We supply toys to a large retail chain that reopens prices with us every year. It wants a six-rotor remote-controlled toy (a hexacopter) with propeller guards, for beginners flying at home and in the garden.

1. Volume: 50,000 a year.
2. Factory cost: €15 with the battery pack, without handset and charger. Expect us to ask for less each year.
3. Carton: no more than 520 mm across the guards and 95 mm high, standing on its feet.
4. Flying mass: 145 g with the pack.
5. Power: the lithium pack that we already stock, 3.7 V, 650 mAh, 43 x 25 x 8.5 mm, 17 g, with a 15 A cut-off and a keyed two-pin plug at 2.0 mm pitch. It must hover for 7 minutes on a charge and draw no more than 17 W in hover.
6. Payload: a later version will carry a 7.5 g camera under the belly. Leave lift for it; no mount is needed now.
7. Control: it answers our existing 2.4 GHz handset at 80 m.
8. A beginner must be able to tell front from rear in the air, also at dusk.
9. Knocks: the blades stay clear of a wall when it drifts in at 1 m/s. It survives a fall of 1 m onto a hard floor.
10. Landing: 20 mm clear under everything that hangs from the belly, for carpet and short grass.
11. The user changes the pack without tools, cannot plug it in reversed, and can switch the toy off.
12. The user changes a propeller or a guard with one small cross-head screwdriver. Motors are changed at our repair bench.
13. Use in still air up to 35 °C.
14. The maker is a toy moulder with hand assembly. Its moulds should open straight; a side slide is accepted only where nothing else works. There is no soldering on the final line, only on the bench before it.

## Design

**What the brief comes down to**

The 145 g target is tight, since the pack alone weighs 17 g. My piece-by-piece estimate is 170 g, so I size for that. Each rotor then lifts 170/6 = 28 g, or 0.28 N, in hover. Seven minutes at 17 W takes 2.0 Wh of the pack's 2.4 Wh. The other load cases are a bump into a wall, a fall, and a motor blocked by grass.

**1. Large, slow blades**

Ideal hover power is T^1.5/√(2ρA). With 135 mm blades that is 0.28^1.5/√(2 × 1.2 × 0.0143) = 0.8 W a rotor, or under 5 W for six. This leaves room for blade, gear and motor losses within 17 W. Small 55 mm blades straight on the motors would be simpler. At equal losses their power rises by 135/55, to about 42 W, and the pack lasts under 4 minutes.

The rotors stand on a circle of 158 mm radius, which also puts neighbours 158 mm apart. That leaves 23 mm between blade circles.

**2. A cheap motor and one pair of gears**

I estimate 3.2 mN·m at 4,450 rpm for each rotor in hover. A 7 x 20 mm coreless brushed motor gives 1.0 mN·m, so it cannot turn these blades directly. Brushless motors could, but each needs a three-phase controller, which the price does not allow. A brushed motor needs one transistor and one diode, with a shunt and an amplifier for its current limit.

One spur stage of module 0.3 with 11 and 67 teeth gives 6.1:1. At 90 % efficiency the rotor gets 5.5 mN·m at the motor's rating, against 3.2 in hover and an estimated 4.5 at full throttle on a half-charged pack.

**3. Motor beside the rotor shaft, gears underneath**

With the shaft upward, the 20.5 mm gear would run just under the blades, open to hair and fingers. I stand the motor shaft down, 11.7 mm inboard of the rotor, and close the gears in from below with a cap. Its snap is light, about 2 N by estimate, so a screw holds it too. It has no holes, since 5 mm ones would let hair and small fingers reach the gears. A stud inside keeps the shaft from sinking while a propeller is changed.

One moulded carrier holds motor and shaft, so the gear distance does not depend on how the shells meet. Glass-filled PP neither swells with damp nor creeps as plain PP does by a warm motor. The shaft runs in two flanged sintered bushes. Ball bearings would cost more for a lift of under 0.5 N and a rubbing speed of 0.6 m/s (π × 2 mm × 5,650 rpm). The gear's hub passes the lift to the lower flange.

**4. Two thin shells as the frame**

Separate arms would need smaller moulds, but add six joints and their screws. Two shells make body and arms together. Lift bends an arm by only about 0.45 N × 100 mm = 45 N·mm, so in flight filling the mould sets the wall; a fall, still to be worked out, bends it far more.

- PP at 0.7 mm: shells, door and switch plate weigh about 65 g.
- ABS: I would allow 0.9 mm in this shop to fill such long arms, which adds about 30 g.

PP also takes falls well. A tongue 1 mm high lies in a rebate all round, and 18 screws from below close the shells and clamp the carriers.

**5. Guards only where a wall can reach**

A flat wall touches a guard within 30° of its arm. The rim covers 64° to each side, so it also meets table legs near an arm. A full ring would add mass where no wall strikes. Three ribbed spokes carry a channel-shaped rim, 5 mm clear of the blade tips, with a taller bumper in the middle.

I estimate that the blade is reached at 6.4 N and 5.8 mm of travel. That absorbs ½ × 6.4 × 5.8 = 19 mJ, a drift of about 0.47 m/s. The brief's 1 m/s carries 85 mJ. A guard stiff enough would add to a mass that is already over, so the rim must move out instead: at the same 1.1 N/mm it needs √(2 × 85/1.1) = 12.4 mm of travel. The carton has room; the longer spokes have to be worked out.

**6. Telling front from rear, and left hand from right**

The two front propellers are orange and the other four white. The front arms carry red lights, the others green.

Three rotors turn each way, mirrored left to right, so the torques cancel in hover. Speeding up one set equally to turn on the spot would also roll the craft strongly, so the controller must share the change unevenly among the six. A moulded dot under each clockwise blade and its pod shows the fitter which hand goes where.

**7. Pack, door and switch**

The pack lies in a belly bay 25.6 mm wide, wedged lengthwise by foam. Its plug mates in the hand with a socket on a 50 mm lead; the pair is stowed behind the cell. The keyed plug is the only protection against reversal.

The door has a moulded hinge and spring latch. Two heels stop it at 100° against the switch plate.

A switch in the main supply would have to carry about 9 A. The small slide switch carries only the logic's 42 mA, and once that is cut, pull-down resistors hold every motor off. A transistor that fails closed would keep its motor running, so the switch also opens a main transistor in the motors' supply. At 5 mΩ this takes 0.1 W in hover and 0.4 W at 9 A.

**8. Board, leads and heat**

One 44 mm square board sits on four posts above the bay. Motors and lights plug in, so the final line needs no soldering. The switch's plug has three pins, too wide for a light's socket.

The leads are pressed into notches and clips, clear of the seam when the shells close. The aerial is a 31 mm wire, a quarter wave at 2.4 GHz.

Firmware holds each motor to 2 A and stops all six if one stays there for 0.3 s. Six at the limit draw 12 A, below the pack's 15 A cut-off. Firmware also holds the whole draw, averaged over a second, to 9 A, for which the pack's connector is rated. Slots in belly, arms and door let the heat out.

**Making**

- **Shells, guards, skids, caps, lenses, door, plate:** moulded PP, with 0.6° of draft on most of the taller walls. Hooks and vents are shaped so that the moulds open straight.
- **Carriers:** moulded PP-GF30, with rounded roots because this grade cracks at notches.
- **Pinions and gears:** moulded acetal on PA6, pressed onto knurls.
- **Propellers:** moulded PP, one mould for each hand. The cross hole in the hub needs the only slide.
- **Rotor shafts:** stainless wire, cut, knurled, drilled and ground.
- **Boards:** FR4, etched and reflowed; sockets and leads are then soldered in on the bench.
- **Bought:** motors, bushes, pack, foam, switch, plugs, and 46 tapping screws in two sizes.

**Assembly and service**

1. Lay in the light strips, snap in the lenses, and fit the switch.
2. Screw down the finished board.
3. Press bushes, pinions and motors into place; seat the six drives and plug in motors, lights and switch.
4. Close the upper shell and drive its screws from below.
5. Push each shaft with its gear up through the bushes. Hold the gear from below, turn the propeller until its flat drops on, and drive the cross screw.
6. Snap in and screw the gear caps; plug in and screw the guards.
7. Fit pack, door, switch plate and skids.

A propeller or a guard comes off with one screw. A motor change means taking out all the propellers and guard screws, then the upper shell.

**Check against the brief**

1. Volume: not shown. It means 300,000 of each arm's pieces and 2.3 million screws a year; mould cavities and assembly time have to be worked out.
2. Cost: not costed, so neither the €15 nor room for yearly cuts is shown; parts, moulds and hand work must be priced before release. Brushed motors, bushes, thin PP and straight-opening moulds serve it.
3. Carton: met, 470 of 520 mm across and 82 of 95 mm high; the wider rim makes it about 483 mm across.
4. Mass: **missed**, about 170 g by estimate. The shells are the main cause. The arms' skin is only about 30 g of them (6 × 80 cm² of 0.7 mm PP), so arms, body and pods must all shrink to save about 27 g, which includes 1.5 g for the closed and screwed gear caps, plus what the wider rim and the new door add; whether they can, and stay stiff, has to be worked out.
5. Hover: to be tested. At an estimated 4.5 A, 0.12 h takes 540 of 650 mAh, and 4.5 A × 3.7 V = 17 W leaves no margin. The mass saving must give it: 17 × (145/170)^1.5 = 13 W.
6. Camera: to be tested. I estimate lift at 1.4 times the weight on a half-charged pack; the camera adds 4 % to the weight and about 7 % to the hover power, which then passes 17 W; at 145 + 7.5 = 152.5 g it would not.
7. Reach of 80 m: to be tested. The radio must first be matched to the existing handset, whose protocol I have to ask of the buyer.
8. Front and rear: marked by colours and lights; how far off they can be told apart, by day and at dusk, is to be tested.
9. Bump: **missed**, about 0.47 m/s. Fall: not shown. 170 g from 1 m brings 1.7 J; how legs, arms and guards take it up must be calculated before the drop test.
10. Clearance: met, just under 24 mm at the door's heels against 20 mm.
11. Pack: met for the keyed plug, and for the switch with its main transistor. Tool-free change is **missed**: the door opens by hand, but its stop is sure only to about 4 N at the door's end, and a thumb can push several times that. The door must hook in and lift off instead, which leaves no stop to break; how its rear edge hooks in and swings out past the switch plate has to be worked out.
12. Service: met for propellers and guards. The gear caps stay screwed on for both.
13. Heat: to be tested. With all motors held at their limit in 45 °C air, I estimate the transistors just under their 150 °C rating, so the board's copper around them has to be sized for more margin. The pack's connector is rated for 9 A, with peaks of 15 A, and full throttle on a fresh pack would draw about 9.5 A. The firmware holds the lasting draw to 9 A, which also cools the transistors. At half charge six motors at 1.43 A, with lights and logic, draw 8.8 A, so the limit costs lift only on a fresh pack: I estimate 1.5 times the weight instead of 1.6.
14. Maker: met for soldering, all on the bench, and for slides, only in the propeller moulds. Fill of the shells is open: from the middle the melt runs 175 mm in a 0.7 mm wall, 250 times its thickness and near the limit for PP. Gates and wall must be settled before the moulds are cut; fill and flatness must then be proved at the first shots.

**Open points**

The model that follows lacks these changes, and its release waits for all of them:

- lighter arms, body and pods, wider guard rim
- lift-off door

design.py (build123d, millimetres) builds the pieces and their assembly, and ends with product, the parts list, where each made piece names the folder of its shop programs. Its other words: bodies: what moves as one, the first standing still; joins: how the copies of a body hold; joints: a tree, each at 0 in the pose drawn; after: joints that move first; holds_by: the pair that keeps a setting, or hand, or load; lifted: off the floor for this move; stops: copies that meet at the end of a range; couples: gears, screws, belts and cables; cables: drawn only; order: each copy with the way it comes from, and how far; show: about six seconds of the product at work; comes_out: pulls right out; slack: loose by nature, but captive; limbs: a latch, tab or flap that bends as part of its piece; yearly: how many are made in a year; spec: the ratings, loads, sizes and flows of such a product; drives: what moves each axis; tools: tool points with their payload; balances: it walks, flies, swims or balances; tolerances: datums, sizes and fits that matter, by piece. Part 1 of 2:

FILE: design.py
"""Toy hexacopter with propeller guards: two moulded shells, six geared rotors, a control board and one lithium cell."""
import collections
import copy
import functools
import math

from build123d import *


# Layout. Heights count from the seam between the shells; the nose points to -y.
ARMS = 6
ARM_ANGLE = 360 / ARMS
ROTOR_R = 158
SEAM = 48
SENSE = (1, 1, -1, -1, 1, -1)  # each rotor from the +x arm on, 1 anticlockwise from above: three each way, left and right opposed
BLADE_ANGLE = (1, 9, 0, 2, -15, -6)
FRONT_ARMS = (4, 5)
WALL, LID_T = 0.7, 0.8  # shells, ribs and guards; caps and lenses
DRAFT, SHUT_OFF = 0.6, 5  # on the pieces; where the halves of a mould shut on each other
PLAY, FIT = 0.1, 0.2  # at each side of a moulded piece; on the diameter of a spigot
LEAD = 0.3  # lead-in chamfers

# Skin of the six-armed body
POD_R = 17
NOTCH_R = 57.5
OUTLINE = [(56, 24.2), (66, 20.8), (80, 18.4), (102, 15.2), (122, 12.5), (134, 11.8), (144, 13.3)]  # along the arm, half width
BACK = [(0, 24.5, 15.5), (38, 24.5, 15.5), (55, 23, 13), (80, 19.3, 11.5), (112, 14.7, 10.5), (135, 11.5, 9.5), (150, 10.6, 11.5), (157, 10.5, 13), (176, 10.5, 13)]  # along the arm, height, width of the flank
BELLY_DEPTH = 18
OUT = -BELLY_DEPTH - 1  # clear of the belly
BELLY = [(0, BELLY_DEPTH, 11), (42, BELLY_DEPTH, 11), (60, 17.3, 10), (85, 14.8, 9), (112, 11.8, 7.5), (135, 10.6, 7), (150, 11, 7), (176, 11, 7)]
FLANK = {1: [(0, 0), (0.1, 0.4), (0.5, 1), (1, 1)], -1: [(0, 0), (0.05, 0.55), (0.35, 1), (1, 1)]}  # its curve above and below the seam
STATIONS = 36
CROWN_R, CROWN_FOOT, CROWN_EDGE, CROWN_TOP = 43, 24, 25, 29.5
VENT_X, VENT_Y, VENT_PITCH, VENT_L, VENT_W = 82.3, 13.4, 4.3, 5.6, 2.1
GRILLE_W, GRILLE_PITCH, GRILLE_TOP = 4.6, 6.2, -11  # slots in the belly
ARM_GRILLE = [(0, 55, 63.5), (1, 55, 63.5), (2, 55, 63.5), (0, 68, 87.5), (1, 68, 87.5)]  # row from the arm's middle, start and end
SIDE_GRILLE = [(0, 17, 34), (1, 17, 34), (0, 36, 53), (1, 36, 53), (2, 23, 34), (2, 36, 53), (3, 23, 41), (4, 21, 36)]  # beside the bay

# Seam: the upper shell's tongue lies in a rebate of the lower, with ribs behind it. Counted inward from the outline
LAND, TONGUE_ROOT, TONGUE_TIP, TONGUE_BACK, TONGUE_H = 0.4, 0.45, 0.6, 1, 1
SEAM_RIB_W, SEAM_RIBS = 2.6, OUTLINE[3:5]

# Tapping screws as diameter, length, pilot hole and clearance hole
SHELL_SCREW = (1.4, 6, 1.15, 1.6)
HUB_SCREW = (1.2, 5, 0.95, 1.25)
BOSS_D, WELL_D, SPIGOT_D, SPIGOT_H = 2.8, 3.3, 3, 0.8  # the wells take a head and the driver's sleeve
POST_D = WELL_D + 2 * WALL
ARM_BOSS_X, ARM_BOSS_Z = 92, 8.5  # the lower post rises to a short boss that can be cored to the skin
NECK_BOSS = (-21, 5.6)  # from the rotor's axis
(RIB_X, RIB_Y), RIB_TOP = OUTLINE[1], -12.5  # across each arm of the lower shell
CLIP_X, CLIP_Y, CLIP_H = 117, 3.5, 2.4  # the leads are pressed into a notch of that rib, and into a clip on the light slot's roof
MARK_D, MARK_H, MARK_X, MARK_R = 2.4, 0.3, -26, 16  # dots under the clockwise pods and blades tell the hands apart

# Gearing, motor and rotor shaft
MODULE, PINION_TEETH, GEAR_TEETH, SHIFT, BACKLASH = 0.3, 11, 67, 0.3, 0.1
RATIO = GEAR_TEETH / PINION_TEETH
MOTOR_X = -MODULE * (PINION_TEETH + GEAR_TEETH) / 2
MOTOR_D, MOTOR_L, MOTOR_SHAFT_D, MOTOR_SHAFT_OUT, MOTOR_NOSE_D, MOTOR_Z = 7, 20, 1, 5, 2.5, -5.7
MOTOR_LEAD_Y = MOTOR_D / 5
VOLTS, MOTOR_OHMS, MOTOR_LIMIT = 3.7, 0.51, 2  # the limit in amperes
PRESS, MOTOR_PRESS, BUSH_PRESS, PINION_PRESS, GEAR_PRESS = 0.05, 0.1, 0.04, 0.05, 0.08
BORE_BAND, SLEEVE_BAND = 0.035, 0.045  # plus or minus, on the moulded bores that grip
END_FLOAT, MOTOR_STOP_D, MOTOR_STOP_GAP = 0.2, 1.4, 0.1
PINION_Z, PINION_W = -10.2, 3.5
GEAR_Z, GEAR_W, GEAR_WEB, GEAR_RIM_D, GEAR_HUB_D = -9.3, 2, 0.7, 17.6, 4.2
GEAR_HOLE_D, GEAR_HOLE_R = 4.6, 5.9
BUSH_BORE, BUSH_D, BUSH_L, BUSH_FLANGE_D, BUSH_FLANGE_T = 2, 4, 2, 5, 0.5
SHAFT_D, SHAFT_Z, SHAFT_TOP, KNURL_D, KNURL_L = 1.96, -10, 23, 2, 3.2
FLAT_X, FLAT_L = 0.7, 4  # clocks the propeller and carries its torque

# Motor carrier, from the rotor's axis
TUBE_D, TUBE_LOW, TUBE_TOP = 5.6, -5.9, 15.7
CARRIER_WALL, DECK_T, DECK_D, NOSE_W, EAR_D, STRUT_W = 0.8, 0.8, 10.2, 3.2, 4.2, 3
STRUT_LEAN, GUSSET_H = 0.4, 3
ROOT_R, WEB_R = CARRIER_WALL / 2, 0.6  # inside corners on the deck, and up the webs
MOTOR_GRIP, SLEEVE_D, SLEEVE_BACK, SPLIT_BACK, SPLIT_W = DECK_T - MOTOR_Z, 9, 2, 2.5, 4.6
HUB_Z = TUBE_TOP + BUSH_FLANGE_T + END_FLOAT
GEAR_HUB_TOP = TUBE_LOW - BUSH_FLANGE_T - END_FLOAT

# Pod: motor hood, collar and gear cap, from the rotor's axis
HOOD_TOP, HOOD_R, HOOD_FOOT, HOOD_FOOT_R, HOOD_LEAN, HOOD_FRONT = 18.5, 5.9, 7, 7.2, 1, -8
WINDOW_X, WINDOW_W, WINDOW_TOP = -12, 4.8, 15
COLLAR_R, COLLAR_TOP = 5.8, 12.5
GEAR_OPENING_R, PINION_OPENING_R = 11, 2.8
CAP_R, CAP_SEAT, CAP_DISH, CAP_NOSE_R, CAP_HOOK_Y, CAP_CATCH = 11.9, -9.8, 1.6, 4.2, 12.2, -6
CAP_HOOK_W, CAP_SCREW, CAP_EAR_W = 3.4, (-11.3, 7.7), 3.8

# Propeller: radius, leading and trailing edge in plan, their heights, and thickness
BLADE = [(0, -5.5, 5.5, 29, 29, 1.6), (6, -6, 5.5, 30, 26.8, 1.3), (13, -6.3, 13.5, 30.3, 23.6, 1), (38, -5.9, 9.9, 29.8, 25.4, 0.8), (64.5, -5.5, 6, 29.2, 27, 0.8), (66.6, -4.8, 5.3, 29.1, 27.1, 0.8), (67.5, -3.2, 3.7, 28.9, 27.5, 0.8)]
BLADE_EDGE, CAMBER = 0.7, 0.04
HUB_D, HUB_SCREW_SEAT, HUB_WELL_D = 5.8, 2.1, 2.5
HUB_SCREW_Z = SHAFT_TOP - 1.4  # at the shaft's tip, where a knock on the hub hardly bends it
HUB_CORE_D, HUB_CORE_TOP, PIP_D, PIP_TOP = 1.2, 28.5, 1, 30.7  # the pip is what the gate leaves

# Guard, from the rotor's axis
RIM_R, RIM_W, RIM_Z, RIM_ARC = 74.5, 3.6, 29.5, 128
RIM_LOW = RIM_Z - RIM_W / 2
BUMPER_R, BUMPER_T, BUMPER_LOW, BUMPER_TOP, BUMPER_L = 77, 0.8, 26.6, 33.8, 34
SPOKE_ANGLE, SIDE_SPOKE_W, MID_SPOKE_W = 51, (7.4, 5), (4.6, 2.9)
YOKE_TOP, YOKE_T, YOKE_W = 12.6, 2.4, 3.4
SPOKE_TOP = [(66, YOKE_TOP), (70.6, 20.5), (RIM_R - RIM_W / 2, RIM_LOW)]  # radius and height at the knee, half way up and at the rim
SPOKE_BLEND = 2.2
SIDE_RIB, MID_RIB = (5.5, WALL), (4.7, 1)  # depth and thickness of the rib under each spoke, which runs round the knee into the rim
SIDE_PEG, MID_PEG_X, PEG_D, PEG_BOSS_D, PEG_BOSS_TOP = (3.7, 8.7), 13.6, 3.2, 4.4, 14
SIDE_PEG_Z, MID_PEG_Z, PEG_CORE_D, GUARD_LIFT = 5.5, 1.6, 1.6, 7.5

# Lights under the arms
LENS_X, LENS_L, LENS_W, LENS_CORNER, LENS_ROUND, LENS_LOW, LENS_SLOPE = 113.5, 27, 9, 3, 2.4, -16.5, 5
SLOT_ROOF, HOOK_W, HOOK_CATCH, BARB = -8.8, 2.6, -4, 0.45  # the gear caps have wider hooks of the same profile
HOOK_TAPER = 3  # of a hook's edges, along which the mould shuts
STRIP_L, STRIP_W, STRIP_T, STRIP_LEAD = 12, 8.8, 0.8, (-4.2, 1.25)
LENS_RIM = SLOT_ROOF - STRIP_T

# Battery, its bay and door, and the switch
CELL_L, CELL_W, CELL_T, CELL_Y, CELL_LEAD_X = 43, 25, 8.5, -5, -6.5
CELL_STOP_Y = CELL_Y + CELL_L / 2 + PLAY + WALL / 2
FOAM_L, FOAM_H, FOAM_T, FOAM_SQUEEZED = 16, 6, 3, 2.1
CELL_PLAY, CELL_STOP_W, BAY_ROOF, BAY_VENT_END, SPRUE_HOLE_D, GUSSET_L = 0.3, 3, -7.6, -9, 4, 17
RAMP_L, RAMP_H = 1.3, 2.6  # leads the foam pad into the bay
BAY_W, BAY_FRONT = CELL_W + 2 * CELL_PLAY, CELL_Y - CELL_L / 2 - FOAM_SQUEEZED
HINGE_Y, HINGE_Z, HINGE_PIN_D, HINGE_L, DOOR_OPEN = 35, -16.6, 2.4, 31, 100
DOOR_W, DOOR_T, KNUCKLE_R = 27.4, 0.8, 1.5
BAY_REAR = HINGE_Y + KNUCKLE_R + 0.2
LATCH_W, LATCH_T, LATCH_TOP, LATCH_R, LATCH_GAP, LATCH_TAB, LATCH_SWING = 11, 1.4, -6.3, 2, 2.6, 3, 10
LATCH_BARB, BARB_LIFT = 1.1, 0.4  # the barb sinks as it is bent back, so it stands that much higher
DOOR_FRONT = BAY_FRONT - RAMP_L - WALL - 0.5 - LATCH_T
LATCH_Y = DOOR_FRONT - LATCH_GAP - LATCH_T
LATCH_BEND = (DOOR_FRONT - LATCH_GAP / 2, LATCH_TOP - LATCH_R)
HEEL_X, HEEL_W, HEEL_REACH, DOOR_RIB_H = 13, 1, 8, 1.2  # the heels bear on the switch plate close to its screws
PLATE_SEAT, PLATE_T, PLATE_W, PLATE_FRONT, PLATE_REAR, PLATE_SCREW = -17.6, 1.2, 37, 32, 45, (15.5, 39.5)
PLATE_END_T, STOP_RIB_T, STOP_RIB_END = 2.6, 0.9, 52  # the plate's ends hold the pins when the door is pushed against its stop, and a rib through each boss backs them
SWITCH_Y, SWITCH_L, SWITCH_W, SWITCH_H, SWITCH_PITCH = 41, 8.5, 3.7, 3.5, 2.5
LEVER_L, LEVER_W, LEVER_OUT, SWITCH_TRAVEL = 2, 1.5, 3, 2
DOOR_GATE_W = 3  # on the knuckle; what it leaves swings in a pocket of the shell, which ends at the switch's wall
GATE_POCKET_W, GATE_POCKET_L = DOOR_GATE_W + 1.4, SWITCH_Y - SWITCH_W / 2 - PLAY - WALL - HINGE_Y - PLAY

# Skids
RUNNER_X, RUNNER_R, RUNNER_W, RUNNER_T, RUNNER_ARC = 62.7, 115, 9, 1.3, 24
RUNNER_SLOT_W, RUNNER_SLOTS = 2.2, [(-22, -9.5), (-6.8, 6.8), (9.5, 22)]
LEG_Y, LEG_W, LEG_T, LEG_TOP_X, LEG_LOW_X = 37, 5.5, 1.8, 35, 49.5
FOOT_SEAT, FOOT_X, FOOT_PEG_X, FOOT_SCREW_X, FOOT_PEG_D, FOOT_PEG_L = -17.5, 23.5, 26, 31.5, 2.2, 2.5

# Control board and its connectors
BOARD_W, BOARD_T, BOARD_Z, BOARD_CORNER, BOARD_HOLE, BOARD_PILOT = 44, 0.8, -3, 3, 19, 7
Connector = collections.namedtuple("Connector", "pins pitch width depth height offset hole tail")  # the socket's body, its middle from the pins, and the pins' holes and length
MOTOR_PLUG = Connector(2, 2, 5.9, 4.5, 6, -0.55, 0.75, 3.4)  # JST PH
SIGNAL_PLUG = Connector(2, 1.25, 4.3, 3.2, 4.2, 0.45, 0.5, 2.3)  # Molex PicoBlade
SWITCH_PLUG = SIGNAL_PLUG._replace(pins=3, width=5.5)  # Molex PicoBlade with its middle pin free: too wide for a light's socket
BATTERY_PLUG = Connector(2, 2, 6, 3.6, 7, 0, 0, 0)  # on a flying lead
PLUG_OUT, BATTERY_PLUG_OUT, SOCKET_WALL, SOCKET_FLOOR = 2.5, 6, 0.5, 1.4
MOTOR_SOCKETS = [(18, -1.5, 90), (12.6, 18, 180), (-12.6, 18, 180), (-18, -1.5, 270), (-12.6, -18, 0), (12.6, -18, 0)]
LIGHT_SOCKETS = [(18.5, 5, 90), (6.4, 18.5, 180), (-6.4, 18.5, 180), (-18.5, 5, 270), (-6.4, -18.5, 0), (6.4, -18.5, 0)]
SWITCH_SOCKET = (18.5, 11.2, 90)
SUPPLY_PAD, SUPPLY_HOLE = (1.5, 19.6), 1.4  # the flying lead is soldered in here, from below
STOWED_Y = 25  # the mated battery plug lies across the bay, behind the cell
AERIAL, AERIAL_L = (0, -19.5), 31
WIRE_D, THIN_WIRE_D, BATTERY_WIRE_D = 0.8, 0.6, 1.4
NOTCH_W = 2 * WIRE_D  # grips a pair of leads

UP = (Align.CENTER, Align.CENTER, Align.MIN)
DOWN = (Align.CENTER, Align.CENTER, Align.MAX)
SLOPE, SHUT_SLOPE = (math.tan(math.radians(angle)) for angle in (DRAFT, SHUT_OFF))


def polar(r, angle, x=0):
    return x + r * math.cos(math.radians(angle)), r * math.sin(math.radians(angle))


def both(x, y):
    return [(x, -y), (x, y)]


def on_pod(*points):
    """The places on the +x arm of these points, which count from its rotor's axis."""
    return [Pos(ROTOR_R, 0) * Pos(*point) for point in points]


def on_arms(places):
    return [Rot(0, 0, ARM_ANGLE * k) * place for k in range(ARMS) for place in places]


ARM_SCREWS = [Pos(ARM_BOSS_X, 0)]
NECK_SCREWS = on_pod(*both(*NECK_BOSS))
GUARD_SCREWS = on_pod((MID_PEG_X, 0))
CAP_SCREWS = on_pod(CAP_SCREW)
BOARD_SCREWS = [Pos(x, y) for x in (-BOARD_HOLE, BOARD_HOLE) for y in (-BOARD_HOLE, BOARD_HOLE)]
PLATE_SCREWS = [Pos(side * PLATE_SCREW[0], PLATE_SCREW[1]) for side in (-1, 1)]
SKID_FEET = [Rot(0, 0, turn) * Pos(0, y) for turn in (0, 180) for y in (-LEG_Y, LEG_Y)]


def peg(d, tip, root, lead=0, slope=SLOPE):
    """A round boss, d across at its tip, that widens toward its root."""
    way, wide = math.copysign(1, root - tip), d / 2 + abs(root - tip) * slope
    end = [(d / 2 - lead, tip), (d / 2, tip + way * lead)] if lead else [(d / 2, tip)]
    with BuildPart() as part:
        with BuildSketch(Plane.XZ):
            Polygon((0, tip), *end, (wide, root), (0, root), align=None)
        revolve()
    return part.part


def bore(d, mouth, floor, lead=LEAD):
    """The room of a straight hole with a lead-in at its mouth."""
    way = math.copysign(1, floor - mouth)
    with BuildPart() as part:
        with BuildSketch(Plane.XZ):
            Polygon((0, mouth), (d / 2 + lead, mouth), (d / 2, mouth + way * lead), (d / 2, floor), (0, floor), align=None)
        revolve()
    return part.part


def screw_boss(tip, root, floor):
    """A boss for a tapping screw, cored as far as floor."""
    with BuildPart() as boss:
        add(peg(BOSS_D, tip, root))
        add(peg(SHELL_SCREW[2] - 2 * abs(floor - tip) * SLOPE, floor, tip), mode=Mode.SUBTRACT)
        add(bore(SHELL_SCREW[2] - 0.2, tip, tip + math.copysign(LEAD + PLAY, root - tip)), mode=Mode.SUBTRACT)
    return boss.part


def pilot_floor(screw, seat, grip):
    return seat + screw[1] - grip + 0.6


def pilot(screw, seat, grip):
    """The blind hole for a screw that comes from below through a piece of that grip."""
    return bore(screw[2], seat, pilot_floor(screw, seat, grip), 0.2)


def pad(length, width, tip, root, corner=0):
    """An oblong boss, of these sizes at its tip, that widens toward its root."""
    neutral = Plane((0, 0, tip), x_dir=(1, 0, 0), z_dir=(0, 0, tip - root))
    with BuildPart() as part:
        with BuildSketch(neutral):
            if corner:
                RectangleRounded(length, width, corner)
            else:
                Rectangle(length, width)
        extrude(amount=-abs(root - tip))
        draft(part.faces().filter_by(Plane.XY, reverse=True), neutral, DRAFT)
    return part.part


def eased(rows, x):
    """The sizes at x, on a smooth curve through the rows that never overshoots them."""
    k = max(i for i in range(len(rows) - 1) if rows[i][0] <= x)
    step, sizes = rows[k + 1][0] - rows[k][0], []
    t = (x - rows[k][0]) / step
    for c in range(1, len(rows[0])):
        rates = [0, *((b[c] - a[c]) / (b[0] - a[0]) for a, b in zip(rows, rows[1:])), 0]
        p, q = (2 * u * v / (u + v) if u * v > 0 else 0 for u, v in (rates[k:k + 2], rates[k + 1:k + 3]))
        sizes.append((1 + 2 * t) * (1 - t) ** 2 * rows[k][c] + t * t * (3 - 2 * t) * rows[k + 1][c] + step * t * (1 - t) * ((1 - t) * p - t * q))
    return sizes


def stations():
    """Points along half an arm's outline, from the notch to the tip, each with the way inward."""
    points = [polar(NOTCH_R, ARM_ANGLE / 2), *OUTLINE, *(polar(POD_R, angle, ROTOR_R) for angle in (105, 80, 55, 28, 0))]
    outline = Edge.make_spline([Vector(p) for p in points], [Vector(polar(1, -ARM_ANGLE)), Vector(0, -1)], scale=False)
    return [(outline @ (k / STATIONS), (outline % (k / STATIONS)).cross(Vector(0, 0, 1))) for k in range(STATIONS + 1)]


def to_axis(edge):
    """The line from an edge's end at the notch to the body's axis."""
    end = min(edge.vertices(), key=lambda vertex: vertex.X)
    return Edge.make_line(end, (0, 0, end.Z))


def level_face(edge):
    """The flat face between half an arm's outline, its mirror image and the body's axis."""
    half = [edge, to_axis(edge)]
    return Face(Wire([*half, *(line.mirror(Plane.XZ) for line in half)]))


def sector(flank, *faces):
    """One arm with its sixth of the middle, from one flank and the faces above and below it."""
    notch = flank.edges().sort_by(Axis.X)[0]
    ends = [Vector(vertex) for vertex in notch.vertices()]
    side = Face(Wire([notch, *Wire.make_polygon([ends[0], *((0, 0, end.Z) for end in ends), ends[1]], close=False).edges()]))
    return Solid(Shell([flank, flank.mirror(Plane.XZ), side, side.mirror(Plane.XZ), *faces]))


def six(arm):
    """The whole of which this is one arm."""
    return arm.fuse(*(copy.deepcopy(arm).rotate(Axis.Z, ARM_ANGLE * k) for k in range(1, ARMS)), glue=True)


def seam_body(*levels):
    """A ruled body between two copies of an arm's outline, each given as its height and its distance inward."""
    edges = [Edge.make_spline([foot + inward * inset + Vector(0, 0, z) for foot, inward in stations()]) for z, inset in levels]
    return sector(Face.make_surface_from_curves(*edges), *map(level_face, edges))


@functools.cache
def arm_body(side, wall=0):
    """An arm above (1) or below (-1) the seam: its flank is a loft along the outline. With a wall, the room inside it."""
    rows, z = BACK if side > 0 else BELLY, Vector(0, 0, 1)
    sections = []
    for foot, inward in stations():
        width = eased(rows, foot.X)[1]
        height = eased(rows, (foot + inward * width).X)[0]
        poles = [Vector(s * width, h * height) for s, h in FLANK[side]]
        if wall:
            a, b, c = ((q - p).normalized().cross(z) for p, q in zip(poles, poles[1:]))
            poles = [p + (u + v) * (wall / (1 + u.dot(v))) for p, (u, v) in zip(poles, ((a, a), (a, b), (b, c), (c, c)))]
            poles[0] -= (poles[1] - poles[0]) * ((poles[0].Y + 0.5) / (poles[1].Y - poles[0].Y))
        sections.append(Wire(Edge.make_bezier(*(foot + inward * p.X + z * side * p.Y for p in poles))))
    flank = Shell.make_loft(sections).face()
    rim, shoulder = flank.edges().sort_by(SortBy.LENGTH)[-2:].sort_by(Axis.Z, reverse=side < 0)
    back = Face.make_surface_from_curves(shoulder, shoulder.mirror(Plane.XZ))
    middle = Face(Wire([back.edges().sort_by(Axis.X)[0], to_axis(shoulder), to_axis(shoulder).mirror(Plane.XZ)]))
    return sector(flank, back, middle, level_face(rim))


def crown(wall=0):
    """The dome in the middle of the back, whose foot ends in the skin; with a wall, the room under it."""
    r, edge, foot = CROWN_R - wall, CROWN_EDGE - wall, CROWN_FOOT - 2 * wall
    with BuildPart() as part:
        with BuildSketch(Plane.XZ):
            with BuildLine():
                Polyline((0, CROWN_TOP - wall), (0, foot), (r + (edge - foot) / 4, foot), (r, edge))
                TangentArc((0, CROWN_TOP - wall), (r, edge), tangent=(1, 0))
            make_face()
        revolve()
    return part.part


def hood(wall=0):
    """The hood over a motor and the collar round the rotor shaft; with a wall, the room inside them, open toward the shaft."""
    with BuildPart() as part:
        for z, x, r, front in ((HOOD_FOOT, MOTOR_X - HOOD_LEAN, HOOD_FOOT_R, HOOD_FRONT + 0.3), (HOOD_TOP - wall - 0.4, MOTOR_X, HOOD_R, HOOD_FRONT), (HOOD_TOP - wall, MOTOR_X, HOOD_R - 0.4, HOOD_FRONT - 0.1)):
            with BuildSketch(Plane.XY.offset(z)):
                with BuildLine():
                    ThreePointArc((x, r - wall), (x - r + wall, 0), (x, wall - r))
                    Polyline((x, wall - r), (front + wall, wall - r), (front + wall, r - wall), (x, r - wall))
                make_face()
        loft(ruled=True)
        for z, r in ((HOOD_FOOT + 0.5, COLLAR_R - wall + 0.2), (COLLAR_TOP + wall, COLLAR_R - wall)):
            with BuildSketch(Plane.XY.offset(z)):
                with BuildLine():
                    ThreePointArc((0, r), (r, 0), (0, -r))
                    Polyline((0, -r), (HOOD_FRONT - 1, -r - 0.3), (HOOD_FRONT - 1, r + 0.3), (0, r))
                make_face()
        loft(ruled=True)
        if wall:
            with Locations((WINDOW_X, 0)):
                add(pad(WINDOW_W, 2 * HOOD_FOOT_R, WINDOW_TOP, HOOD_FOOT - 1))
    return part.part


def tongue():
    """The outside of the upper shell's tongue, tapered to lead it in"""
    return seam_body((0, TONGUE_ROOT), (-TONGUE_H, TONGUE_TIP))


def upper_outside():
    """One arm of the upper shell, solid."""
    with BuildPart() as outside:
        add(arm_body(1))
        add(tongue())
        with Locations(on_pod((0, 0))):
            add(hood())
        with Locations(on_pod(*both(*SIDE_PEG))):  # sockets for the guard's pegs
            add(peg(PEG_D + PLAY, SIDE_PEG_Z, YOKE_TOP), mode=Mode.SUBTRACT)
        with Locations(GUARD_SCREWS):
            add(peg(PEG_D + PLAY, MID_PEG_Z, YOKE_TOP), mode=Mode.SUBTRACT)
    return outside.part


def upper_inside():
    """The room in that arm, with its openings and less its bosses"""
    socket_d = PEG_D + PLAY + 2 * WALL
    with BuildPart() as guard_socket:
        add(peg(socket_d, DECK_T, YOKE_TOP))
        with Locations((socket_d / 2, 0)):  # joined to the pod's wall
            add(pad(2, socket_d - 2, DECK_T, YOKE_TOP))
        Cylinder(SHELL_SCREW[3] / 2, MID_PEG_Z, align=UP, mode=Mode.SUBTRACT)
    with BuildPart() as inside:
        add(arm_body(1, WALL))
        with Locations((0, 0, -LEAD)):
            Box(3 * ROTOR_R, ROTOR_R, TONGUE_H, align=DOWN)
        add(seam_body((CROWN_TOP, TONGUE_BACK), (-2 * TONGUE_H, TONGUE_BACK)), mode=Mode.INTERSECT)
        with Locations(on_pod((0, 0))):
            add(hood(WALL))
        with Locations(ARM_SCREWS):
            add(screw_boss(ARM_BOSS_Z, HOOD_TOP, HOOD_TOP), mode=Mode.SUBTRACT)
        with Locations(NECK_SCREWS):
            add(screw_boss(DECK_T, YOKE_TOP, YOKE_TOP), mode=Mode.SUBTRACT)
        with Locations(on_pod(*both(MOTOR_X, MOTOR_D / 2 - 0.3))):  # pins that keep the motor from rising
            add(peg(MOTOR_STOP_D, MOTOR_Z + MOTOR_L + MOTOR_STOP_GAP, HOOD_TOP), mode=Mode.SUBTRACT)
        with Locations(on_pod(*both(*SIDE_PEG))):
            add(peg(socket_d, SIDE_PEG_Z - WALL, YOKE_TOP), mode=Mode.SUBTRACT)
        with Locations(GUARD_SCREWS):
            add(guard_socket.part, mode=Mode.SUBTRACT)
        with Locations([place for k in (-1, 0, 1) for place in both(VENT_X + k * VENT_PITCH, VENT_Y - k * 0.3)]):
            add(pad(VENT_W, VENT_L, HOOD_TOP, 0.5, VENT_W / 2 - 0.15))
    return inside.part


def make_upper_shell():
    with BuildPart() as arm:
        add(upper_outside())
        add(upper_inside(), mode=Mode.SUBTRACT)
    with BuildPart() as shell:
        add(six(arm.part))
        add(crown())
        add(crown(WALL), mode=Mode.SUBTRACT)
    return shell.part


def cap_outline(grow=0):
    with BuildSketch() as outline:
        Circle(CAP_R + grow)
        with Locations((MOTOR_X / 2, 0)):
            SlotCenterToCenter(-MOTOR_X, 2 * (CAP_NOSE_R + grow))
        Rectangle(CAP_HOOK_W + 2 * grow, 2 * (CAP_HOOK_Y + grow))
        SlotCenterPoint((CAP_SCREW[0], CAP_SCREW[1] / 2), CAP_SCREW, CAP_EAR_W + 2 * grow)  # ear for the screw
    return outline.sketch


def gear_room():
    with BuildSketch() as outline:
        Circle(GEAR_OPENING_R)
        with Locations((MOTOR_X + 2, 0)):
            SlotCenterToCenter(4, 2 * PINION_OPENING_R)
        Rectangle(CAP_HOOK_W + 4 * PLAY, 2 * (CAP_HOOK_Y + 2 * PLAY))  # passes the cap's hooks
    return outline.sketch


def bay_ramp(wall):
    """The slope at the bay's front lip; with a wall, the plastic behind it."""
    y = BAY_FRONT - wall
    with BuildPart() as ramp:
        with BuildSketch(Plane.YZ):
            Polygon((y + RAMP_L / 2, OUT), (y + RAMP_L / 2, HINGE_Z + 1.5 * RAMP_H + wall / 3), (y - RAMP_L, HINGE_Z + wall / 3), (y - RAMP_L, OUT), align=None)
        extrude(amount=FOAM_L / 2 + 1 + wall, both=True)
    return ramp.part


def post_seat(top):
    """The seat for a spigot in the top of a post, and the screw's way through its floor."""
    with BuildPart() as seat:
        add(bore(SPIGOT_D + PLAY, top, top - SPIGOT_H, 0.2))
        with Locations((0, 0, top)):
            Cylinder(SHELL_SCREW[3] / 2, SPIGOT_H + WALL, align=DOWN)
    return seat.part


def arm_post():
    """What stands above the seam of the post in an arm's middle: its outside, the well in it and its seat."""
    top = ARM_BOSS_Z + SPIGOT_H
    return [ARM_SCREWS[0] * shape for shape in (peg(POST_D, top, 0), peg(WELL_D, ARM_BOSS_Z - WALL, 0), post_seat(top))]


def grille(rows, tip, root):
    """Slots in the belly, which let the cell's and the board's heat out."""
    with BuildPart() as slots:
        for row, start, end in rows:
            with Locations(both((start + end) / 2, (row + 0.5) * GRILLE_PITCH)):
                add(pad(end - start, GRILLE_W, tip, root))
    return slots.part


def lower_outside():
    """One arm of the lower shell, solid, with its recesses and screw wells"""
    with BuildPart() as outside:
        add(arm_body(-1))
        with BuildSketch(Plane.XY.offset(CAP_SEAT)):
            with Locations((ROTOR_R, 0)):
                add(cap_outline(2 * PLAY))
        extrude(amount=-2, mode=Mode.SUBTRACT)
        with Locations(ARM_SCREWS):
            add(peg(WELL_D, ARM_BOSS_Z - WALL, OUT), mode=Mode.SUBTRACT)
        with Locations(NECK_SCREWS):
            add(peg(WELL_D, -SPIGOT_H - WALL, OUT), mode=Mode.SUBTRACT)
        with Locations(GUARD_SCREWS):
            add(peg(WELL_D - 0.3, -WALL, OUT), mode=Mode.SUBTRACT)
        with Locations(CAP_SCREWS):
            add(pilot(SHELL_SCREW, CAP_SEAT, LID_T), mode=Mode.SUBTRACT)
        with Locations((LENS_X, 0)):
            add(pad(LENS_L + 2 * PLAY, LENS_W + 2 * PLAY, LENS_RIM, OUT, LENS_CORNER + PLAY), mode=Mode.SUBTRACT)
            with Locations((0, 0, LENS_RIM)):  # pocket for the light strip
                Box(STRIP_L + FIT, STRIP_W + FIT, STRIP_T, align=UP, mode=Mode.SUBTRACT)
    return outside.part


def lower_inside():
    """The room in that arm, with its openings and less its posts and ribs"""
    slot_l = LENS_L + 2 * PLAY
    with BuildPart() as rib:
        add(pad(WALL, 4 * POD_R, 0, OUT))
        with BuildSketch(Plane.YZ):
            wide = RIB_Y - SEAM_RIB_W
            Polygon((-wide, 0), (4 - wide, RIB_TOP), (wide - 4, RIB_TOP), (wide, 0), align=None)
            with Locations((CLIP_Y, RIB_TOP)):
                Rectangle(NOTCH_W, 2 * CLIP_H)
                Circle(NOTCH_W / 2 + LEAD)
        extrude(amount=2 * WALL, both=True, mode=Mode.SUBTRACT)
    with BuildPart() as groove:  # for the tongue
        for inset, mode in ((LAND, Mode.ADD), (TONGUE_BACK + PLAY, Mode.SUBTRACT)):
            add(seam_body((0, inset), (-TONGUE_H - PLAY, inset)), mode=mode)
    with BuildPart() as pod_floor:
        with Locations((1, 0, CAP_SEAT + WALL)):
            Box(2 * POD_R + 4, 2 * POD_R, 3, align=DOWN)
        with Locations(both(0, CAP_HOOK_Y + 2 * PLAY + WALL / 2)):  # catches for the cap
            add(pad(CAP_HOOK_W, WALL, CAP_CATCH, CAP_SEAT))
        with Locations((MID_PEG_X, 0)):
            add(peg(POST_D - 0.3, 0, CAP_SEAT))
            with Locations((2.2, 0)):
                add(pad(4, 2, 0, CAP_SEAT))
        with Locations(both(*NECK_BOSS)):
            add(peg(POST_D, 0, CAP_SEAT - 2))
        with Locations(CAP_SCREW):
            add(peg(BOSS_D, pilot_floor(SHELL_SCREW, CAP_SEAT, LID_T) + WALL, CAP_SEAT))
    with BuildPart() as light_slot:
        add(pad(slot_l + 2 * WALL, LENS_W + 2 * PLAY + 2 * WALL, LENS_RIM + WALL, OUT, LENS_CORNER + PLAY + WALL))
        with Locations((0, 0, LENS_RIM + WALL)):
            Box(STRIP_L + FIT + 2 * WALL, STRIP_W + FIT + 2 * WALL, STRIP_T, align=UP)
        with Locations([(side * (slot_l + WALL) / 2, 0) for side in (-1, 1)]):  # catches for the lens
            add(pad(WALL, HOOK_W, HOOK_CATCH, LENS_RIM))
        with Locations((CLIP_X - LENS_X, CLIP_Y)):
            with Locations(both(0, (NOTCH_W + WALL) / 2)):
                add(pad(2, WALL, SLOT_ROOF + WALL + CLIP_H, SLOT_ROOF))
    with BuildPart() as light_windows:
        with Locations([(side * (slot_l / 2 - 1.05), 0, LENS_RIM) for side in (-1, 1)]):
            Box(2, HOOK_W + 0.6, 2 * WALL, align=UP)
        with Locations((STRIP_LEAD[0] + 0.5, 0, SLOT_ROOF)):
            Box(4, 5, 2 * WALL, align=UP)
    with BuildPart() as inside:
        add(arm_body(-1, WALL))
        add(grille(ARM_GRILLE, OUT, GRILLE_TOP))
        with Locations((RIB_X, 0)):
            add(rib.part, mode=Mode.SUBTRACT)
        notches = [Rot(0, 0, side * ARM_ANGLE / 2 - 90) * Pos(0, NOTCH_R) for side in (-1, 1)]
        with Locations(*notches, *(Pos(*place) for x, y in SEAM_RIBS for place in both(x, y))):
            add(pad(WALL, 2 * SEAM_RIB_W, 0, OUT), mode=Mode.SUBTRACT)
        with Locations((LENS_X, 0)):
            add(light_slot.part, mode=Mode.SUBTRACT)
            add(light_windows.part)
        with Locations(on_pod((0, 0))):
            add(pod_floor.part, mode=Mode.SUBTRACT)
        with BuildSketch(Plane.XY.offset(CAP_SEAT)):
            with Locations((ROTOR_R, 0)):
                add(gear_room())
        extrude(amount=2 * WALL)
        add(groove.part)
        with Locations(ARM_SCREWS):
            add(peg(POST_D + 2 * (ARM_BOSS_Z + SPIGOT_H) * SLOPE, 0, OUT), mode=Mode.SUBTRACT)
        with Locations(NECK_SCREWS):
            add(post_seat(0))
        with Locations(GUARD_SCREWS):
            Cylinder(SHELL_SCREW[3] / 2, WALL, align=DOWN)
    return inside.part


def bay_walls():
    """What stands on the belly's inside round the middle: the battery bay, the board's posts and the bosses"""
    with BuildPart() as gusset:
        with BuildSketch(Plane.XZ):
            Polygon((-1, OUT), (GUSSET_L, OUT), (-0.3, BAY_ROOF + WALL), (-1, BAY_ROOF + WALL), align=None)
        extrude(amount=WALL, both=True)
        add(pad(3 * GUSSET_L, WALL, BAY_ROOF + 2 * WALL, OUT - 1), mode=Mode.INTERSECT)
    boss_top = pilot_floor(SHELL_SCREW, PLATE_SEAT, PLATE_END_T) + WALL
    with BuildPart() as stop_rib:  # over the bed of a hinge pin and through the plate's boss
        with BuildSketch(Plane.YZ):
            y, top = PLATE_SCREW[1], boss_top + WALL
            Polygon((PLATE_FRONT - BOSS_D - y, OUT), (STOP_RIB_END - y, OUT), (BOSS_D, top), (HINGE_Y - KNUCKLE_R - y, top), align=None)
        extrude(amount=STOP_RIB_T, both=True)
        add(pad(STOP_RIB_T, STOP_RIB_END, top + WALL, OUT - 1), mode=Mode.INTERSECT)
    with BuildPart() as bay:
        with Locations((0, (BAY_FRONT + BAY_REAR) / 2)):
            add(pad(BAY_W + 2 * WALL, BAY_REAR - BAY_FRONT + 2 * WALL, BAY_ROOF + WALL, OUT, 1 + WALL))
        add(bay_ramp(WALL))
        with Locations((0, (DOOR_FRONT + HINGE_Y) / 2, HINGE_Z + WALL)):
            Box(DOOR_W + 4 * PLAY + 2 * WALL, HINGE_Y - DOOR_FRONT + 4 * PLAY + 2 * WALL, 3, align=DOWN)
        with Locations((0, HINGE_Y, HINGE_Z + KNUCKLE_R + 2 * PLAY + WALL)):
            Box(HINGE_L + 4 * PLAY + 2 * WALL, 2 * KNUCKLE_R + 6 * PLAY + 2 * WALL, 5, align=DOWN)
            Box(GATE_POCKET_W + 2 * WALL, GATE_POCKET_L + WALL, 5, align=(Align.CENTER, Align.MIN, Align.MAX))
        with Locations((0, (PLATE_FRONT + PLATE_REAR) / 2, PLATE_SEAT + WALL)):
            Box(PLATE_W + 2 * WALL, PLATE_REAR - PLATE_FRONT + 2 * WALL, 2, align=DOWN)
        with Locations((0, LATCH_Y - 1, HINGE_Z - FIT)):  # the latch's catch
            Box(LATCH_W + 3, 3, 2, align=DOWN)
        with Locations((0, SWITCH_Y)):
            add(pad(SWITCH_L + 2 * PLAY + 2 * WALL, SWITCH_W + 2 * PLAY + 2 * WALL, PLATE_SEAT + SWITCH_H + WALL, OUT))
        with Locations(PLATE_SCREWS):
            add(peg(BOSS_D, boss_top, OUT))
            add(stop_rib.part)
        for k in range(ARMS):  # gussets from the bay's roof toward the arms, which also lead the melt
            start = (BAY_W / 2 + WALL) / abs(math.cos(math.radians(ARM_ANGLE * k)))
            with Locations(Rot(0, 0, ARM_ANGLE * k) * Pos(start, 0)):
                add(gusset.part)
        with Locations(BOARD_SCREWS):
            add(screw_boss(BOARD_Z, OUT, BOARD_Z - BOARD_PILOT))
        with Locations(SKID_FEET):
            with Locations(((FOOT_X + LEG_TOP_X + LEG_T) / 2, 0, FOOT_SEAT + WALL)):
                Box(LEG_TOP_X + LEG_T - FOOT_X + 2.4, LEG_W + 2, 2, align=DOWN)
            with Locations((FOOT_PEG_X, 0)):
                add(peg(FOOT_PEG_D + FIT + 2 * WALL, FOOT_SEAT + FOOT_PEG_L + 0.3 + WALL, OUT))
            with Locations((FOOT_SCREW_X, 0)):
                add(peg(BOSS_D, pilot_floor(SHELL_SCREW, FOOT_SEAT, LEG_T) + WALL, OUT))
        add(six(arm_body(-1, WALL / 2)), mode=Mode.INTERSECT)
    return bay.part


def bay_rooms():
    """What is open from below round the middle: the bay with its windows, the seats of door, switch and skids, and the slots"""
    with BuildPart() as rooms:
        with Locations((0, (BAY_FRONT + BAY_REAR) / 2)):
            add(pad(BAY_W, BAY_REAR - BAY_FRONT, BAY_ROOF, OUT, 1))
        add(bay_ramp(0))
        with Locations([(side * BAY_W / 2, CELL_STOP_Y) for side in (-1, 1)]):  # stops for the cell; a fingertip reaches its end between them
            add(pad(2 * CELL_STOP_W, WALL, HINGE_Z + 1, BAY_ROOF + 0.3), mode=Mode.SUBTRACT)
        for front, rear, width in ((BAY_FRONT + 3, BAY_VENT_END, BAY_W - 2 * CELL_STOP_W), (CELL_STOP_Y + WALL, BAY_REAR - 1, BAY_W - 1.4)):
            with Locations((0, (front + rear) / 2, BAY_ROOF)):
                Box(width, rear - front, 2 * WALL, align=UP)
        with Locations((0, (DOOR_FRONT + HINGE_Y) / 2, HINGE_Z)):  # rebate for the door
            Box(DOOR_W + 4 * PLAY, HINGE_Y - DOOR_FRONT + 4 * PLAY, 2, align=DOWN)
        with Locations((0, HINGE_Y, HINGE_Z + HINGE_PIN_D / 2 + PLAY)):  # bed of the hinge pins
            Box(HINGE_L + 4 * PLAY, HINGE_PIN_D + 2 * PLAY, 3, align=DOWN)
        with Locations((0, HINGE_Y, HINGE_Z + KNUCKLE_R + 2 * PLAY)):  # room for the knuckle
            Box(DOOR_W + 4 * PLAY, 2 * KNUCKLE_R + 6 * PLAY, 4, align=DOWN)
            Box(GATE_POCKET_W, GATE_POCKET_L, 4, align=(Align.CENTER, Align.MIN, Align.MAX))  # and for the stub of its gate
        front, rear = LATCH_Y - FIT, DOOR_FRONT + LATCH_T + FIT
        with Locations((0, (front + rear) / 2, OUT)):  # window for the latch
            Box(LATCH_W + 1, rear - front, 5, align=UP)
        with BuildSketch(Plane.XY.offset(PLATE_SEAT)):
            with Locations((0, (PLATE_FRONT + PLATE_REAR) / 2)):
                RectangleRounded(PLATE_W + 2 * PLAY, PLATE_REAR - PLATE_FRONT + 2 * PLAY, 2 + PLAY)
        extrude(amount=-1)
        with Locations((0, SWITCH_Y)):
            add(pad(SWITCH_L + 2 * PLAY, SWITCH_W + 2 * PLAY, PLATE_SEAT + SWITCH_H, OUT))
            with Locations((0, 0, PLATE_SEAT + SWITCH_H)):  # passes the switch's plug
                Box(2 * SWITCH_PITCH + 1.6, SWITCH_PLUG.depth, 2 * WALL, align=UP)
        with Locations(SKID_FEET):
            with Locations(((FOOT_X + LEG_TOP_X + LEG_T) / 2, 0, FOOT_SEAT)):
                Box(LEG_TOP_X + LEG_T - FOOT_X + 0.6, LEG_W + 0.2, 1, align=DOWN)
            with Locations((FOOT_PEG_X, 0)):
                add(bore(FOOT_PEG_D + FIT, FOOT_SEAT, FOOT_SEAT + FOOT_PEG_L + 0.3))
            with Locations((FOOT_SCREW_X, 0)):
                add(pilot(SHELL_SCREW, FOOT_SEAT, LEG_T))
        with Locations(PLATE_SCREWS):
            add(pilot(SHELL_SCREW, PLATE_SEAT, PLATE_END_T))
        with PolarLocations(0, 2):
            add(grille(SIDE_GRILLE, GRILLE_TOP, OUT))
    return rooms.part


def hand_marks():
    """A dot under each pod whose rotor turns clockwise"""
    depth = eased(BELLY, ROTOR_R + MARK_X)[0]
    return [place * peg(MARK_D, -depth - MARK_H, LEAD - depth) for place, sense in zip(on_arms(on_pod((MARK_X, 0))), SENSE) if sense < 0]


def make_lower_shell():
    post, well, seat = arm_post()
    with BuildPart() as arm:
        add(lower_outside())
        add(lower_inside(), mode=Mode.SUBTRACT)
        add(post)
        add([well, seat], mode=Mode.SUBTRACT)
    with BuildPart() as shell:
        add(six(arm.part))
        add([bay_walls(), *hand_marks()])
        add(bay_rooms(), mode=Mode.SUBTRACT)
        Hole(SPRUE_HOLE_D / 2)  # in the bay's roof, where the sprue is drilled out
    return shell.part


def sleeve_split():
    """What is left off the back of the motor's sleeve above and below the deck. Below, the split leans, so that the mould shuts on its plane"""
    low, top, rear = MOTOR_Z - CARRIER_WALL, MOTOR_Z + MOTOR_L, MOTOR_X - SLEEVE_D
    with BuildPart() as room:
        with BuildSketch(Plane.XZ):
            Polygon((rear, DECK_T), (MOTOR_X - SLEEVE_BACK - (top - DECK_T) * SLOPE, DECK_T), (MOTOR_X - SLEEVE_BACK, top), (rear, top), align=None)
            Polygon((rear, low), (MOTOR_X - SPLIT_BACK - low * SHUT_SLOPE, low), (MOTOR_X - SPLIT_BACK, 0), (rear, 0), align=None)
        extrude(amount=SLEEVE_D, both=True)
    return room.part


def carrier_gusset(x, y):
    """From the sleeve to the ear at x, y, with a rounded root"""
    strut = Vector(MOTOR_X - x, -STRUT_LEAN * y)
    end = strut.length - SLEEVE_BACK + 0.5
    with BuildPart() as gusset:
        with BuildSketch(Plane((x, y, DECK_T), x_dir=Vector(0, 0, 1).cross(strut), z_dir=strut)) as section:
            Rectangle(CARRIER_WALL, GUSSET_H, align=(Align.CENTER, Align.MIN))
            Rectangle(STRUT_W, DECK_T, align=(Align.CENTER, Align.MAX))
            fillet(section.vertices().group_by(Axis.Y)[1].sort_by(Axis.X)[1:3], ROOT_R)
        extrude(amount=end)
        with BuildSketch(Plane((x, y, DECK_T), x_dir=strut, z_dir=strut.cross(Vector(0, 0, 1)))):
            Polygon((EAR_D / 2, 0), (end, 0), (end, GUSSET_H), align=None)
        extrude(amount=STRUT_W, both=True, mode=Mode.INTERSECT)
    return gusset.part


def make_motor_carrier():
    socket_low, socket_top = MOTOR_Z - CARRIER_WALL, MOTOR_Z + MOTOR_L
    with BuildPart() as carrier:
        with BuildSketch():  # deck, nose and ears
            with Locations((MOTOR_X / 2, 0)):
                SlotCenterToCenter(-MOTOR_X, DECK_D)
            SlotCenterPoint((MID_PEG_X / 2, 0), (MID_PEG_X, 0), NOSE_W)
            for x, y in both(*NECK_BOSS):
                SlotCenterPoint(((x + MOTOR_X) / 2, (1 - STRUT_LEAN / 2) * y), (x, y), STRUT_W)
                with Locations((x, y)):
                    Circle(EAR_D / 2)
        extrude(amount=DECK_T)
        for tip, root in ((TUBE_LOW, 0), (TUBE_TOP, DECK_T)):
            add(peg(TUBE_D, tip, root))
        with Locations((MOTOR_X, 0)):  # the motor's sleeve
            add(peg(MOTOR_D + 2 * CARRIER_WALL, socket_low, 0))
            add(peg(SLEEVE_D, socket_top, DECK_T))
        with Locations((MOTOR_X / 2, 0)):  # web between the two bores
            for tip, root in ((TUBE_LOW + 1, 0), (COLLAR_TOP, DECK_T)):
                add(pad(-MOTOR_X - 2, CARRIER_WALL, tip, root))
        with Locations((MID_PEG_X / 2 - 0.5, 0)):
            add(pad(MID_PEG_X - 5, CARRIER_WALL, -1.6, 0))
        beside_web = lambda edge: CARRIER_WALL / 4 < abs(edge.center().Y) < CARRIER_WALL and abs(edge.tangent_at().Z) > 0.9
        fillet(carrier.edges().filter_by(beside_web).filter_by_position(Axis.X, MOTOR_X, TUBE_D), WEB_R)
        for z in (0, DECK_T):  # the roots of all that stands on the deck
            fillet(carrier.faces().filter_by_position(Axis.Z, z - PLAY, z + PLAY).filter_by(Plane.XY)[0].inner_wires().edges(), ROOT_R)
        add(sleeve_split(), mode=Mode.SUBTRACT)  # it springs onto the can, and leaves it bare to the air and to the leads
        with Locations((MOTOR_X, 0, socket_low)):  # the floor is open toward the split
            Box(MOTOR_D, SPLIT_W, CARRIER_WALL, align=(Align.MAX, Align.CENTER, Align.MIN), mode=Mode.SUBTRACT)
        with Locations((MOTOR_X, 0)):  # the leads are pressed into this notch, which also clocks the can
            Box(MOTOR_D, NOTCH_W, DECK_T, align=(Align.MAX, Align.CENTER, Align.MIN), mode=Mode.SUBTRACT)
        for x, y in both(*NECK_BOSS):
            add(carrier_gusset(x, y))
        with Locations(both(*NECK_BOSS)):
            add(peg(SPIGOT_D, PLAY - SPIGOT_H, 0, 0.2, 0))
        with Locations(*both(*NECK_BOSS), (MID_PEG_X, 0)):
            Hole(SHELL_SCREW[3] / 2)
        for hollow in carrier_bores():
            add(hollow, mode=Mode.SUBTRACT)
    return carrier.part


def carrier_bores():
    """The carrier's bores from above and from below: a grip for the motor's can, and a seat for each bush"""
    top, grip, seat_d = MOTOR_Z + MOTOR_L, MOTOR_Z + MOTOR_GRIP, BUSH_D - BUSH_PRESS
    with BuildPart() as above:
        with Locations((MOTOR_X, 0)):
            add(bore(MOTOR_D - MOTOR_PRESS, grip, MOTOR_Z, PLAY))
            fillet(above.faces().sort_by(Axis.Z)[0].edges(), ROOT_R - PLAY)  # inside the can's own rounded edge
            add(peg(MOTOR_D - MOTOR_PRESS + 2 * PLAY, grip, top))
        add(bore(seat_d, TUBE_TOP, TUBE_TOP - BUSH_L, 0.2))
        add(peg(seat_d - 2 * (TUBE_TOP - BUSH_L) * SLOPE, 0, TUBE_TOP - BUSH_L))
    with BuildPart() as below:
        with Locations((MOTOR_X, 0, MOTOR_Z)):
            Cylinder(PINION_OPENING_R - 0.6, CARRIER_WALL, align=DOWN)
        add(bore(seat_d, TUBE_LOW, TUBE_LOW + BUSH_L, 0.2))
        add(peg(seat_d + 2 * (TUBE_LOW + BUSH_L) * SLOPE, 0, TUBE_LOW + BUSH_L))
    return above.part, below.part


def spur_outline(teeth, shift):
    """Teeth of 20 degrees, the first on +x; each flank is one arc through three points of its involute"""
    pressure, pitch = math.radians(20), MODULE * teeth / 2
    base, root, tip = pitch * math.cos(pressure), pitch - MODULE * (1.25 - shift), pitch + MODULE * (0.9 + shift)
    involute = lambda r: math.tan(a := math.acos(min(base / r, 1))) - a
    half = lambda r: math.degrees((math.pi / 2 + 2 * shift * math.tan(pressure) - BACKLASH / 2 / MODULE) / teeth + involute(pitch) - involute(r))
    radii = (root, (root + tip) / 2, tip)
    with BuildSketch() as outline:
        with BuildLine():
            for k in range(teeth):
                angle = 360 / teeth * k
                for side in (-1, 1):
                    ThreePointArc(*(polar(r, angle + side * half(r)) for r in radii))
                Line(polar(tip, angle - half(tip)), polar(tip, angle + half(tip)))
                Line(polar(root, angle + half(root)), polar(root, angle + 360 / teeth - half(root)))
        make_face()
    return outline.sketch


def make_pinion():
    with BuildPart() as pinion:
        extrude(spur_outline(PINION_TEETH, SHIFT), amount=PINION_W)
        add(bore(MOTOR_SHAFT_D - PINION_PRESS, PINION_W, 0, 0.15), mode=Mode.SUBTRACT)
    return pinion.part


def make_main_gear():
    with BuildPart() as gear:
        extrude(spur_outline(GEAR_TEETH, -SHIFT), amount=GEAR_W)
        with Locations((0, 0, GEAR_WEB)):
            Cylinder(GEAR_RIM_D / 2, GEAR_W, align=UP, mode=Mode.SUBTRACT)
        with PolarLocations(GEAR_HOLE_R, 6):
            Hole(GEAR_HOLE_D / 2)
        add(peg(GEAR_HUB_D, GEAR_HUB_TOP - GEAR_Z, GEAR_WEB, 0.3, 0))
        add(peg(GEAR_HUB_D, SHAFT_Z - GEAR_Z - GEAR_WEB, 0, 0.3, 0))
        add(bore(KNURL_D - GEAR_PRESS, GEAR_HUB_TOP - GEAR_Z, SHAFT_Z - GEAR_Z, 0.15), mode=Mode.SUBTRACT)
    return gear.part

def make_rotor_shaft():
    length = SHAFT_TOP - SHAFT_Z
    with BuildPart() as shaft:
        Cylinder(SHAFT_D / 2, length, align=UP)
        Cylinder(KNURL_D / 2, KNURL_L, align=UP)  # knurled for the gear; the knurl is drawn plain
        chamfer([shaft.edges().sort_by(Axis.Z)[k] for k in (0, -1)], 0.2)
        with Locations((FLAT_X, 0, length)):
            Box(1, SHAFT_D, FLAT_L, align=(Align.MIN, Align.CENTER, Align.MAX), mode=Mode.SUBTRACT)
        with Locations(Location((0, 0, HUB_SCREW_Z - SHAFT_Z), (0, 90, 0))):
            Hole(HUB_SCREW[3] / 2)
    return shaft.part


def blade_chords(hand):
    """From tip to tip: the two edges of each section, its middle and its thickness."""
    for side, rows in ((-1, BLADE[:0:-1]), (1, BLADE)):
        for r, leading, trailing, high, low, thick in rows:
            a, b = sorted((Vector(hand * side * leading, side * r, high), Vector(hand * side * trailing, side * r, low)), key=lambda p: p.X)
            yield a, (a + b) / 2 + Vector(0, 0, 2 * CAMBER * (b.X - a.X) * bool(r)), b, thick


def hub_cross_hole():
    """The screw cuts its thread in the hub on both sides of the shaft."""
    with BuildPart() as hole:
        with Locations(Location((HUB_SCREW_SEAT, 0, HUB_SCREW_Z), (0, 90, 0))):
            Cylinder(HUB_WELL_D / 2, HUB_D / 2, align=UP)
            Cylinder(HUB_SCREW[2] / 2, HUB_D, align=DOWN)
    return hole.part


def hub_bore():
    """It leads the shaft in, clocks it by its flat and stops on its end, so that the two cross holes meet."""
    x, z = FLAT_X + (BUSH_BORE - SHAFT_D) / 2, SHAFT_TOP - FLAT_L + LEAD
    with BuildPart() as room:
        add(bore(BUSH_BORE, HUB_Z, SHAFT_TOP, 0.2))
        with BuildSketch(Plane.XZ):
            Polygon((x + 0.4, z), (x + 0.4, SHAFT_TOP), (x, SHAFT_TOP), (x, z + 0.6), align=None)
        extrude(amount=BUSH_BORE, both=True, mode=Mode.SUBTRACT)
        add(peg(HUB_CORE_D, HUB_CORE_TOP, SHAFT_TOP))
    return room.part


def propeller(hand):
    with BuildPart() as part:
        for a, middle, b, thick in blade_chords(hand):
            edge, belly, nose = Vector(0, 0, BLADE_EDGE / 2), Vector(0, 0, thick - BLADE_EDGE / 2), Vector(BLADE_EDGE / 2, 0, 0)
            with BuildSketch(Plane.XZ.offset(-a.Y)):
                with BuildLine():
                    flat = lambda *points: [(p.X, p.Z) for p in points]
                    Bezier(*flat(a + edge, middle + belly, b + edge))
                    Bezier(*flat(b + edge, b + nose, b - edge))
                    Bezier(*flat(b - edge, middle - belly, a - edge))
                    Bezier(*flat(a - edge, a - nose, a + edge))
                make_face()
        loft(ruled=True)
        add(peg(HUB_D - 0.2, HUB_Z, BLADE[0][3], 0.4))
        add(peg(PIP_D, PIP_TOP, BLADE[0][3]))
        if hand < 0:
            leading, trailing, high, low, thick = eased(BLADE, MARK_R)
            z = (high + low) / 2 + CAMBER * (trailing - leading)
            with PolarLocations(0, 2):
                with Locations((hand * (leading + trailing) / 2, MARK_R)):
                    add(peg(MARK_D / 2, z - thick / 2 - 2 * MARK_H, z))
        add(hub_bore(), mode=Mode.SUBTRACT)
        add(hub_cross_hole(), mode=Mode.SUBTRACT)
    return part.part


def make_propeller_ccw():
    return propeller(1)


def make_propeller_cw():
    return propeller(-1)


def spoke_line(drop):
    """The spokes' path, so far under their upper face: level, then in an arc up to the rim."""
    (r1, z1), (r2, z2), (r3, z3) = SPOKE_TOP
    return [(0, z1 - drop), (r1 + 0.6 * drop, z1 - drop), (r2 + 0.9 * drop, z2 - 0.35 * drop), (r3 + drop, z3)]


def rim_line():
    """The middle of the rim's wall, from its inner edge over the groove to its outer side."""
    half = (RIM_W - WALL) / 2
    return [(RIM_R - half, RIM_LOW), (RIM_R - half, RIM_Z + half), (RIM_R + half, RIM_Z + half), (RIM_R + half, RIM_Z)]


def spoke(widths, rib_sizes, start, rib_end):
    """A flat spoke that flares into the rim, with a rib under it that rises clear of the pod and ends across the rim's groove."""
    (root, tip), (depth, rib_t) = (width / 2 for width in widths), rib_sizes
    upper, middle, lower = spoke_line(0), spoke_line(WALL / 2), spoke_line(WALL)
    with BuildPart() as plan:
        for z in (0, RIM_Z):
            grow = (z - YOKE_TOP) * SLOPE
            with BuildSketch(Plane.XY.offset(z)):
                Polygon((start, -root - grow), (BUMPER_R, -tip - grow), (BUMPER_R, tip + grow), (start, root + grow), align=None)
        loft(ruled=True)
        with BuildSketch(Plane.YZ.offset(BUMPER_R)):
            Polygon((0, RIM_LOW - tip - SPOKE_BLEND), (tip + SPOKE_BLEND + 1, RIM_LOW + 1), (-tip - SPOKE_BLEND - 1, RIM_LOW + 1), align=None)
        extrude(amount=-2 * RIM_W)
    with BuildPart() as rib:
        with BuildSketch(Plane.XZ):
            with BuildLine():
                knee, bulge = (upper[1][0] + depth / 4, YOKE_TOP - depth), spoke_line(0.85 * depth)[2]
                Polyline(middle[1], (start, middle[1][1]), (start, YOKE_TOP - YOKE_T), (start + depth / 2, knee[1]), knee)
                ThreePointArc(knee, bulge, rib_end)
                Polyline(rib_end, *rim_line()[::-1])
                ThreePointArc(*middle[1:])
            make_face()
        extrude(amount=rib_t, both=True)
        add(pad(4 * RIM_R, rib_t, YOKE_TOP - depth - 1, BUMPER_TOP), mode=Mode.INTERSECT)
    with BuildPart() as part:
        with BuildSketch(Plane.XZ.rotated((0, 0, -SPOKE_ANGLE))):
            with BuildLine():
                Polyline(upper[1], upper[0], lower[0], lower[1])
                Line(upper[-1], lower[-1])
                for line in (upper, lower):
                    ThreePointArc(*line[1:])
            make_face()
        revolve(revolution_arc=2 * SPOKE_ANGLE)
        add(plan.part, mode=Mode.INTERSECT)
        add(rib.part)
    return part.part


def guard_cores():
    """The holes in the guard's three pegs."""
    with BuildPart() as cores:
        with Locations(*both(*SIDE_PEG), (MID_PEG_X, 0)):
            add(peg(PEG_CORE_D, SIDE_PEG_Z + WALL, PEG_BOSS_TOP))
    return cores.part
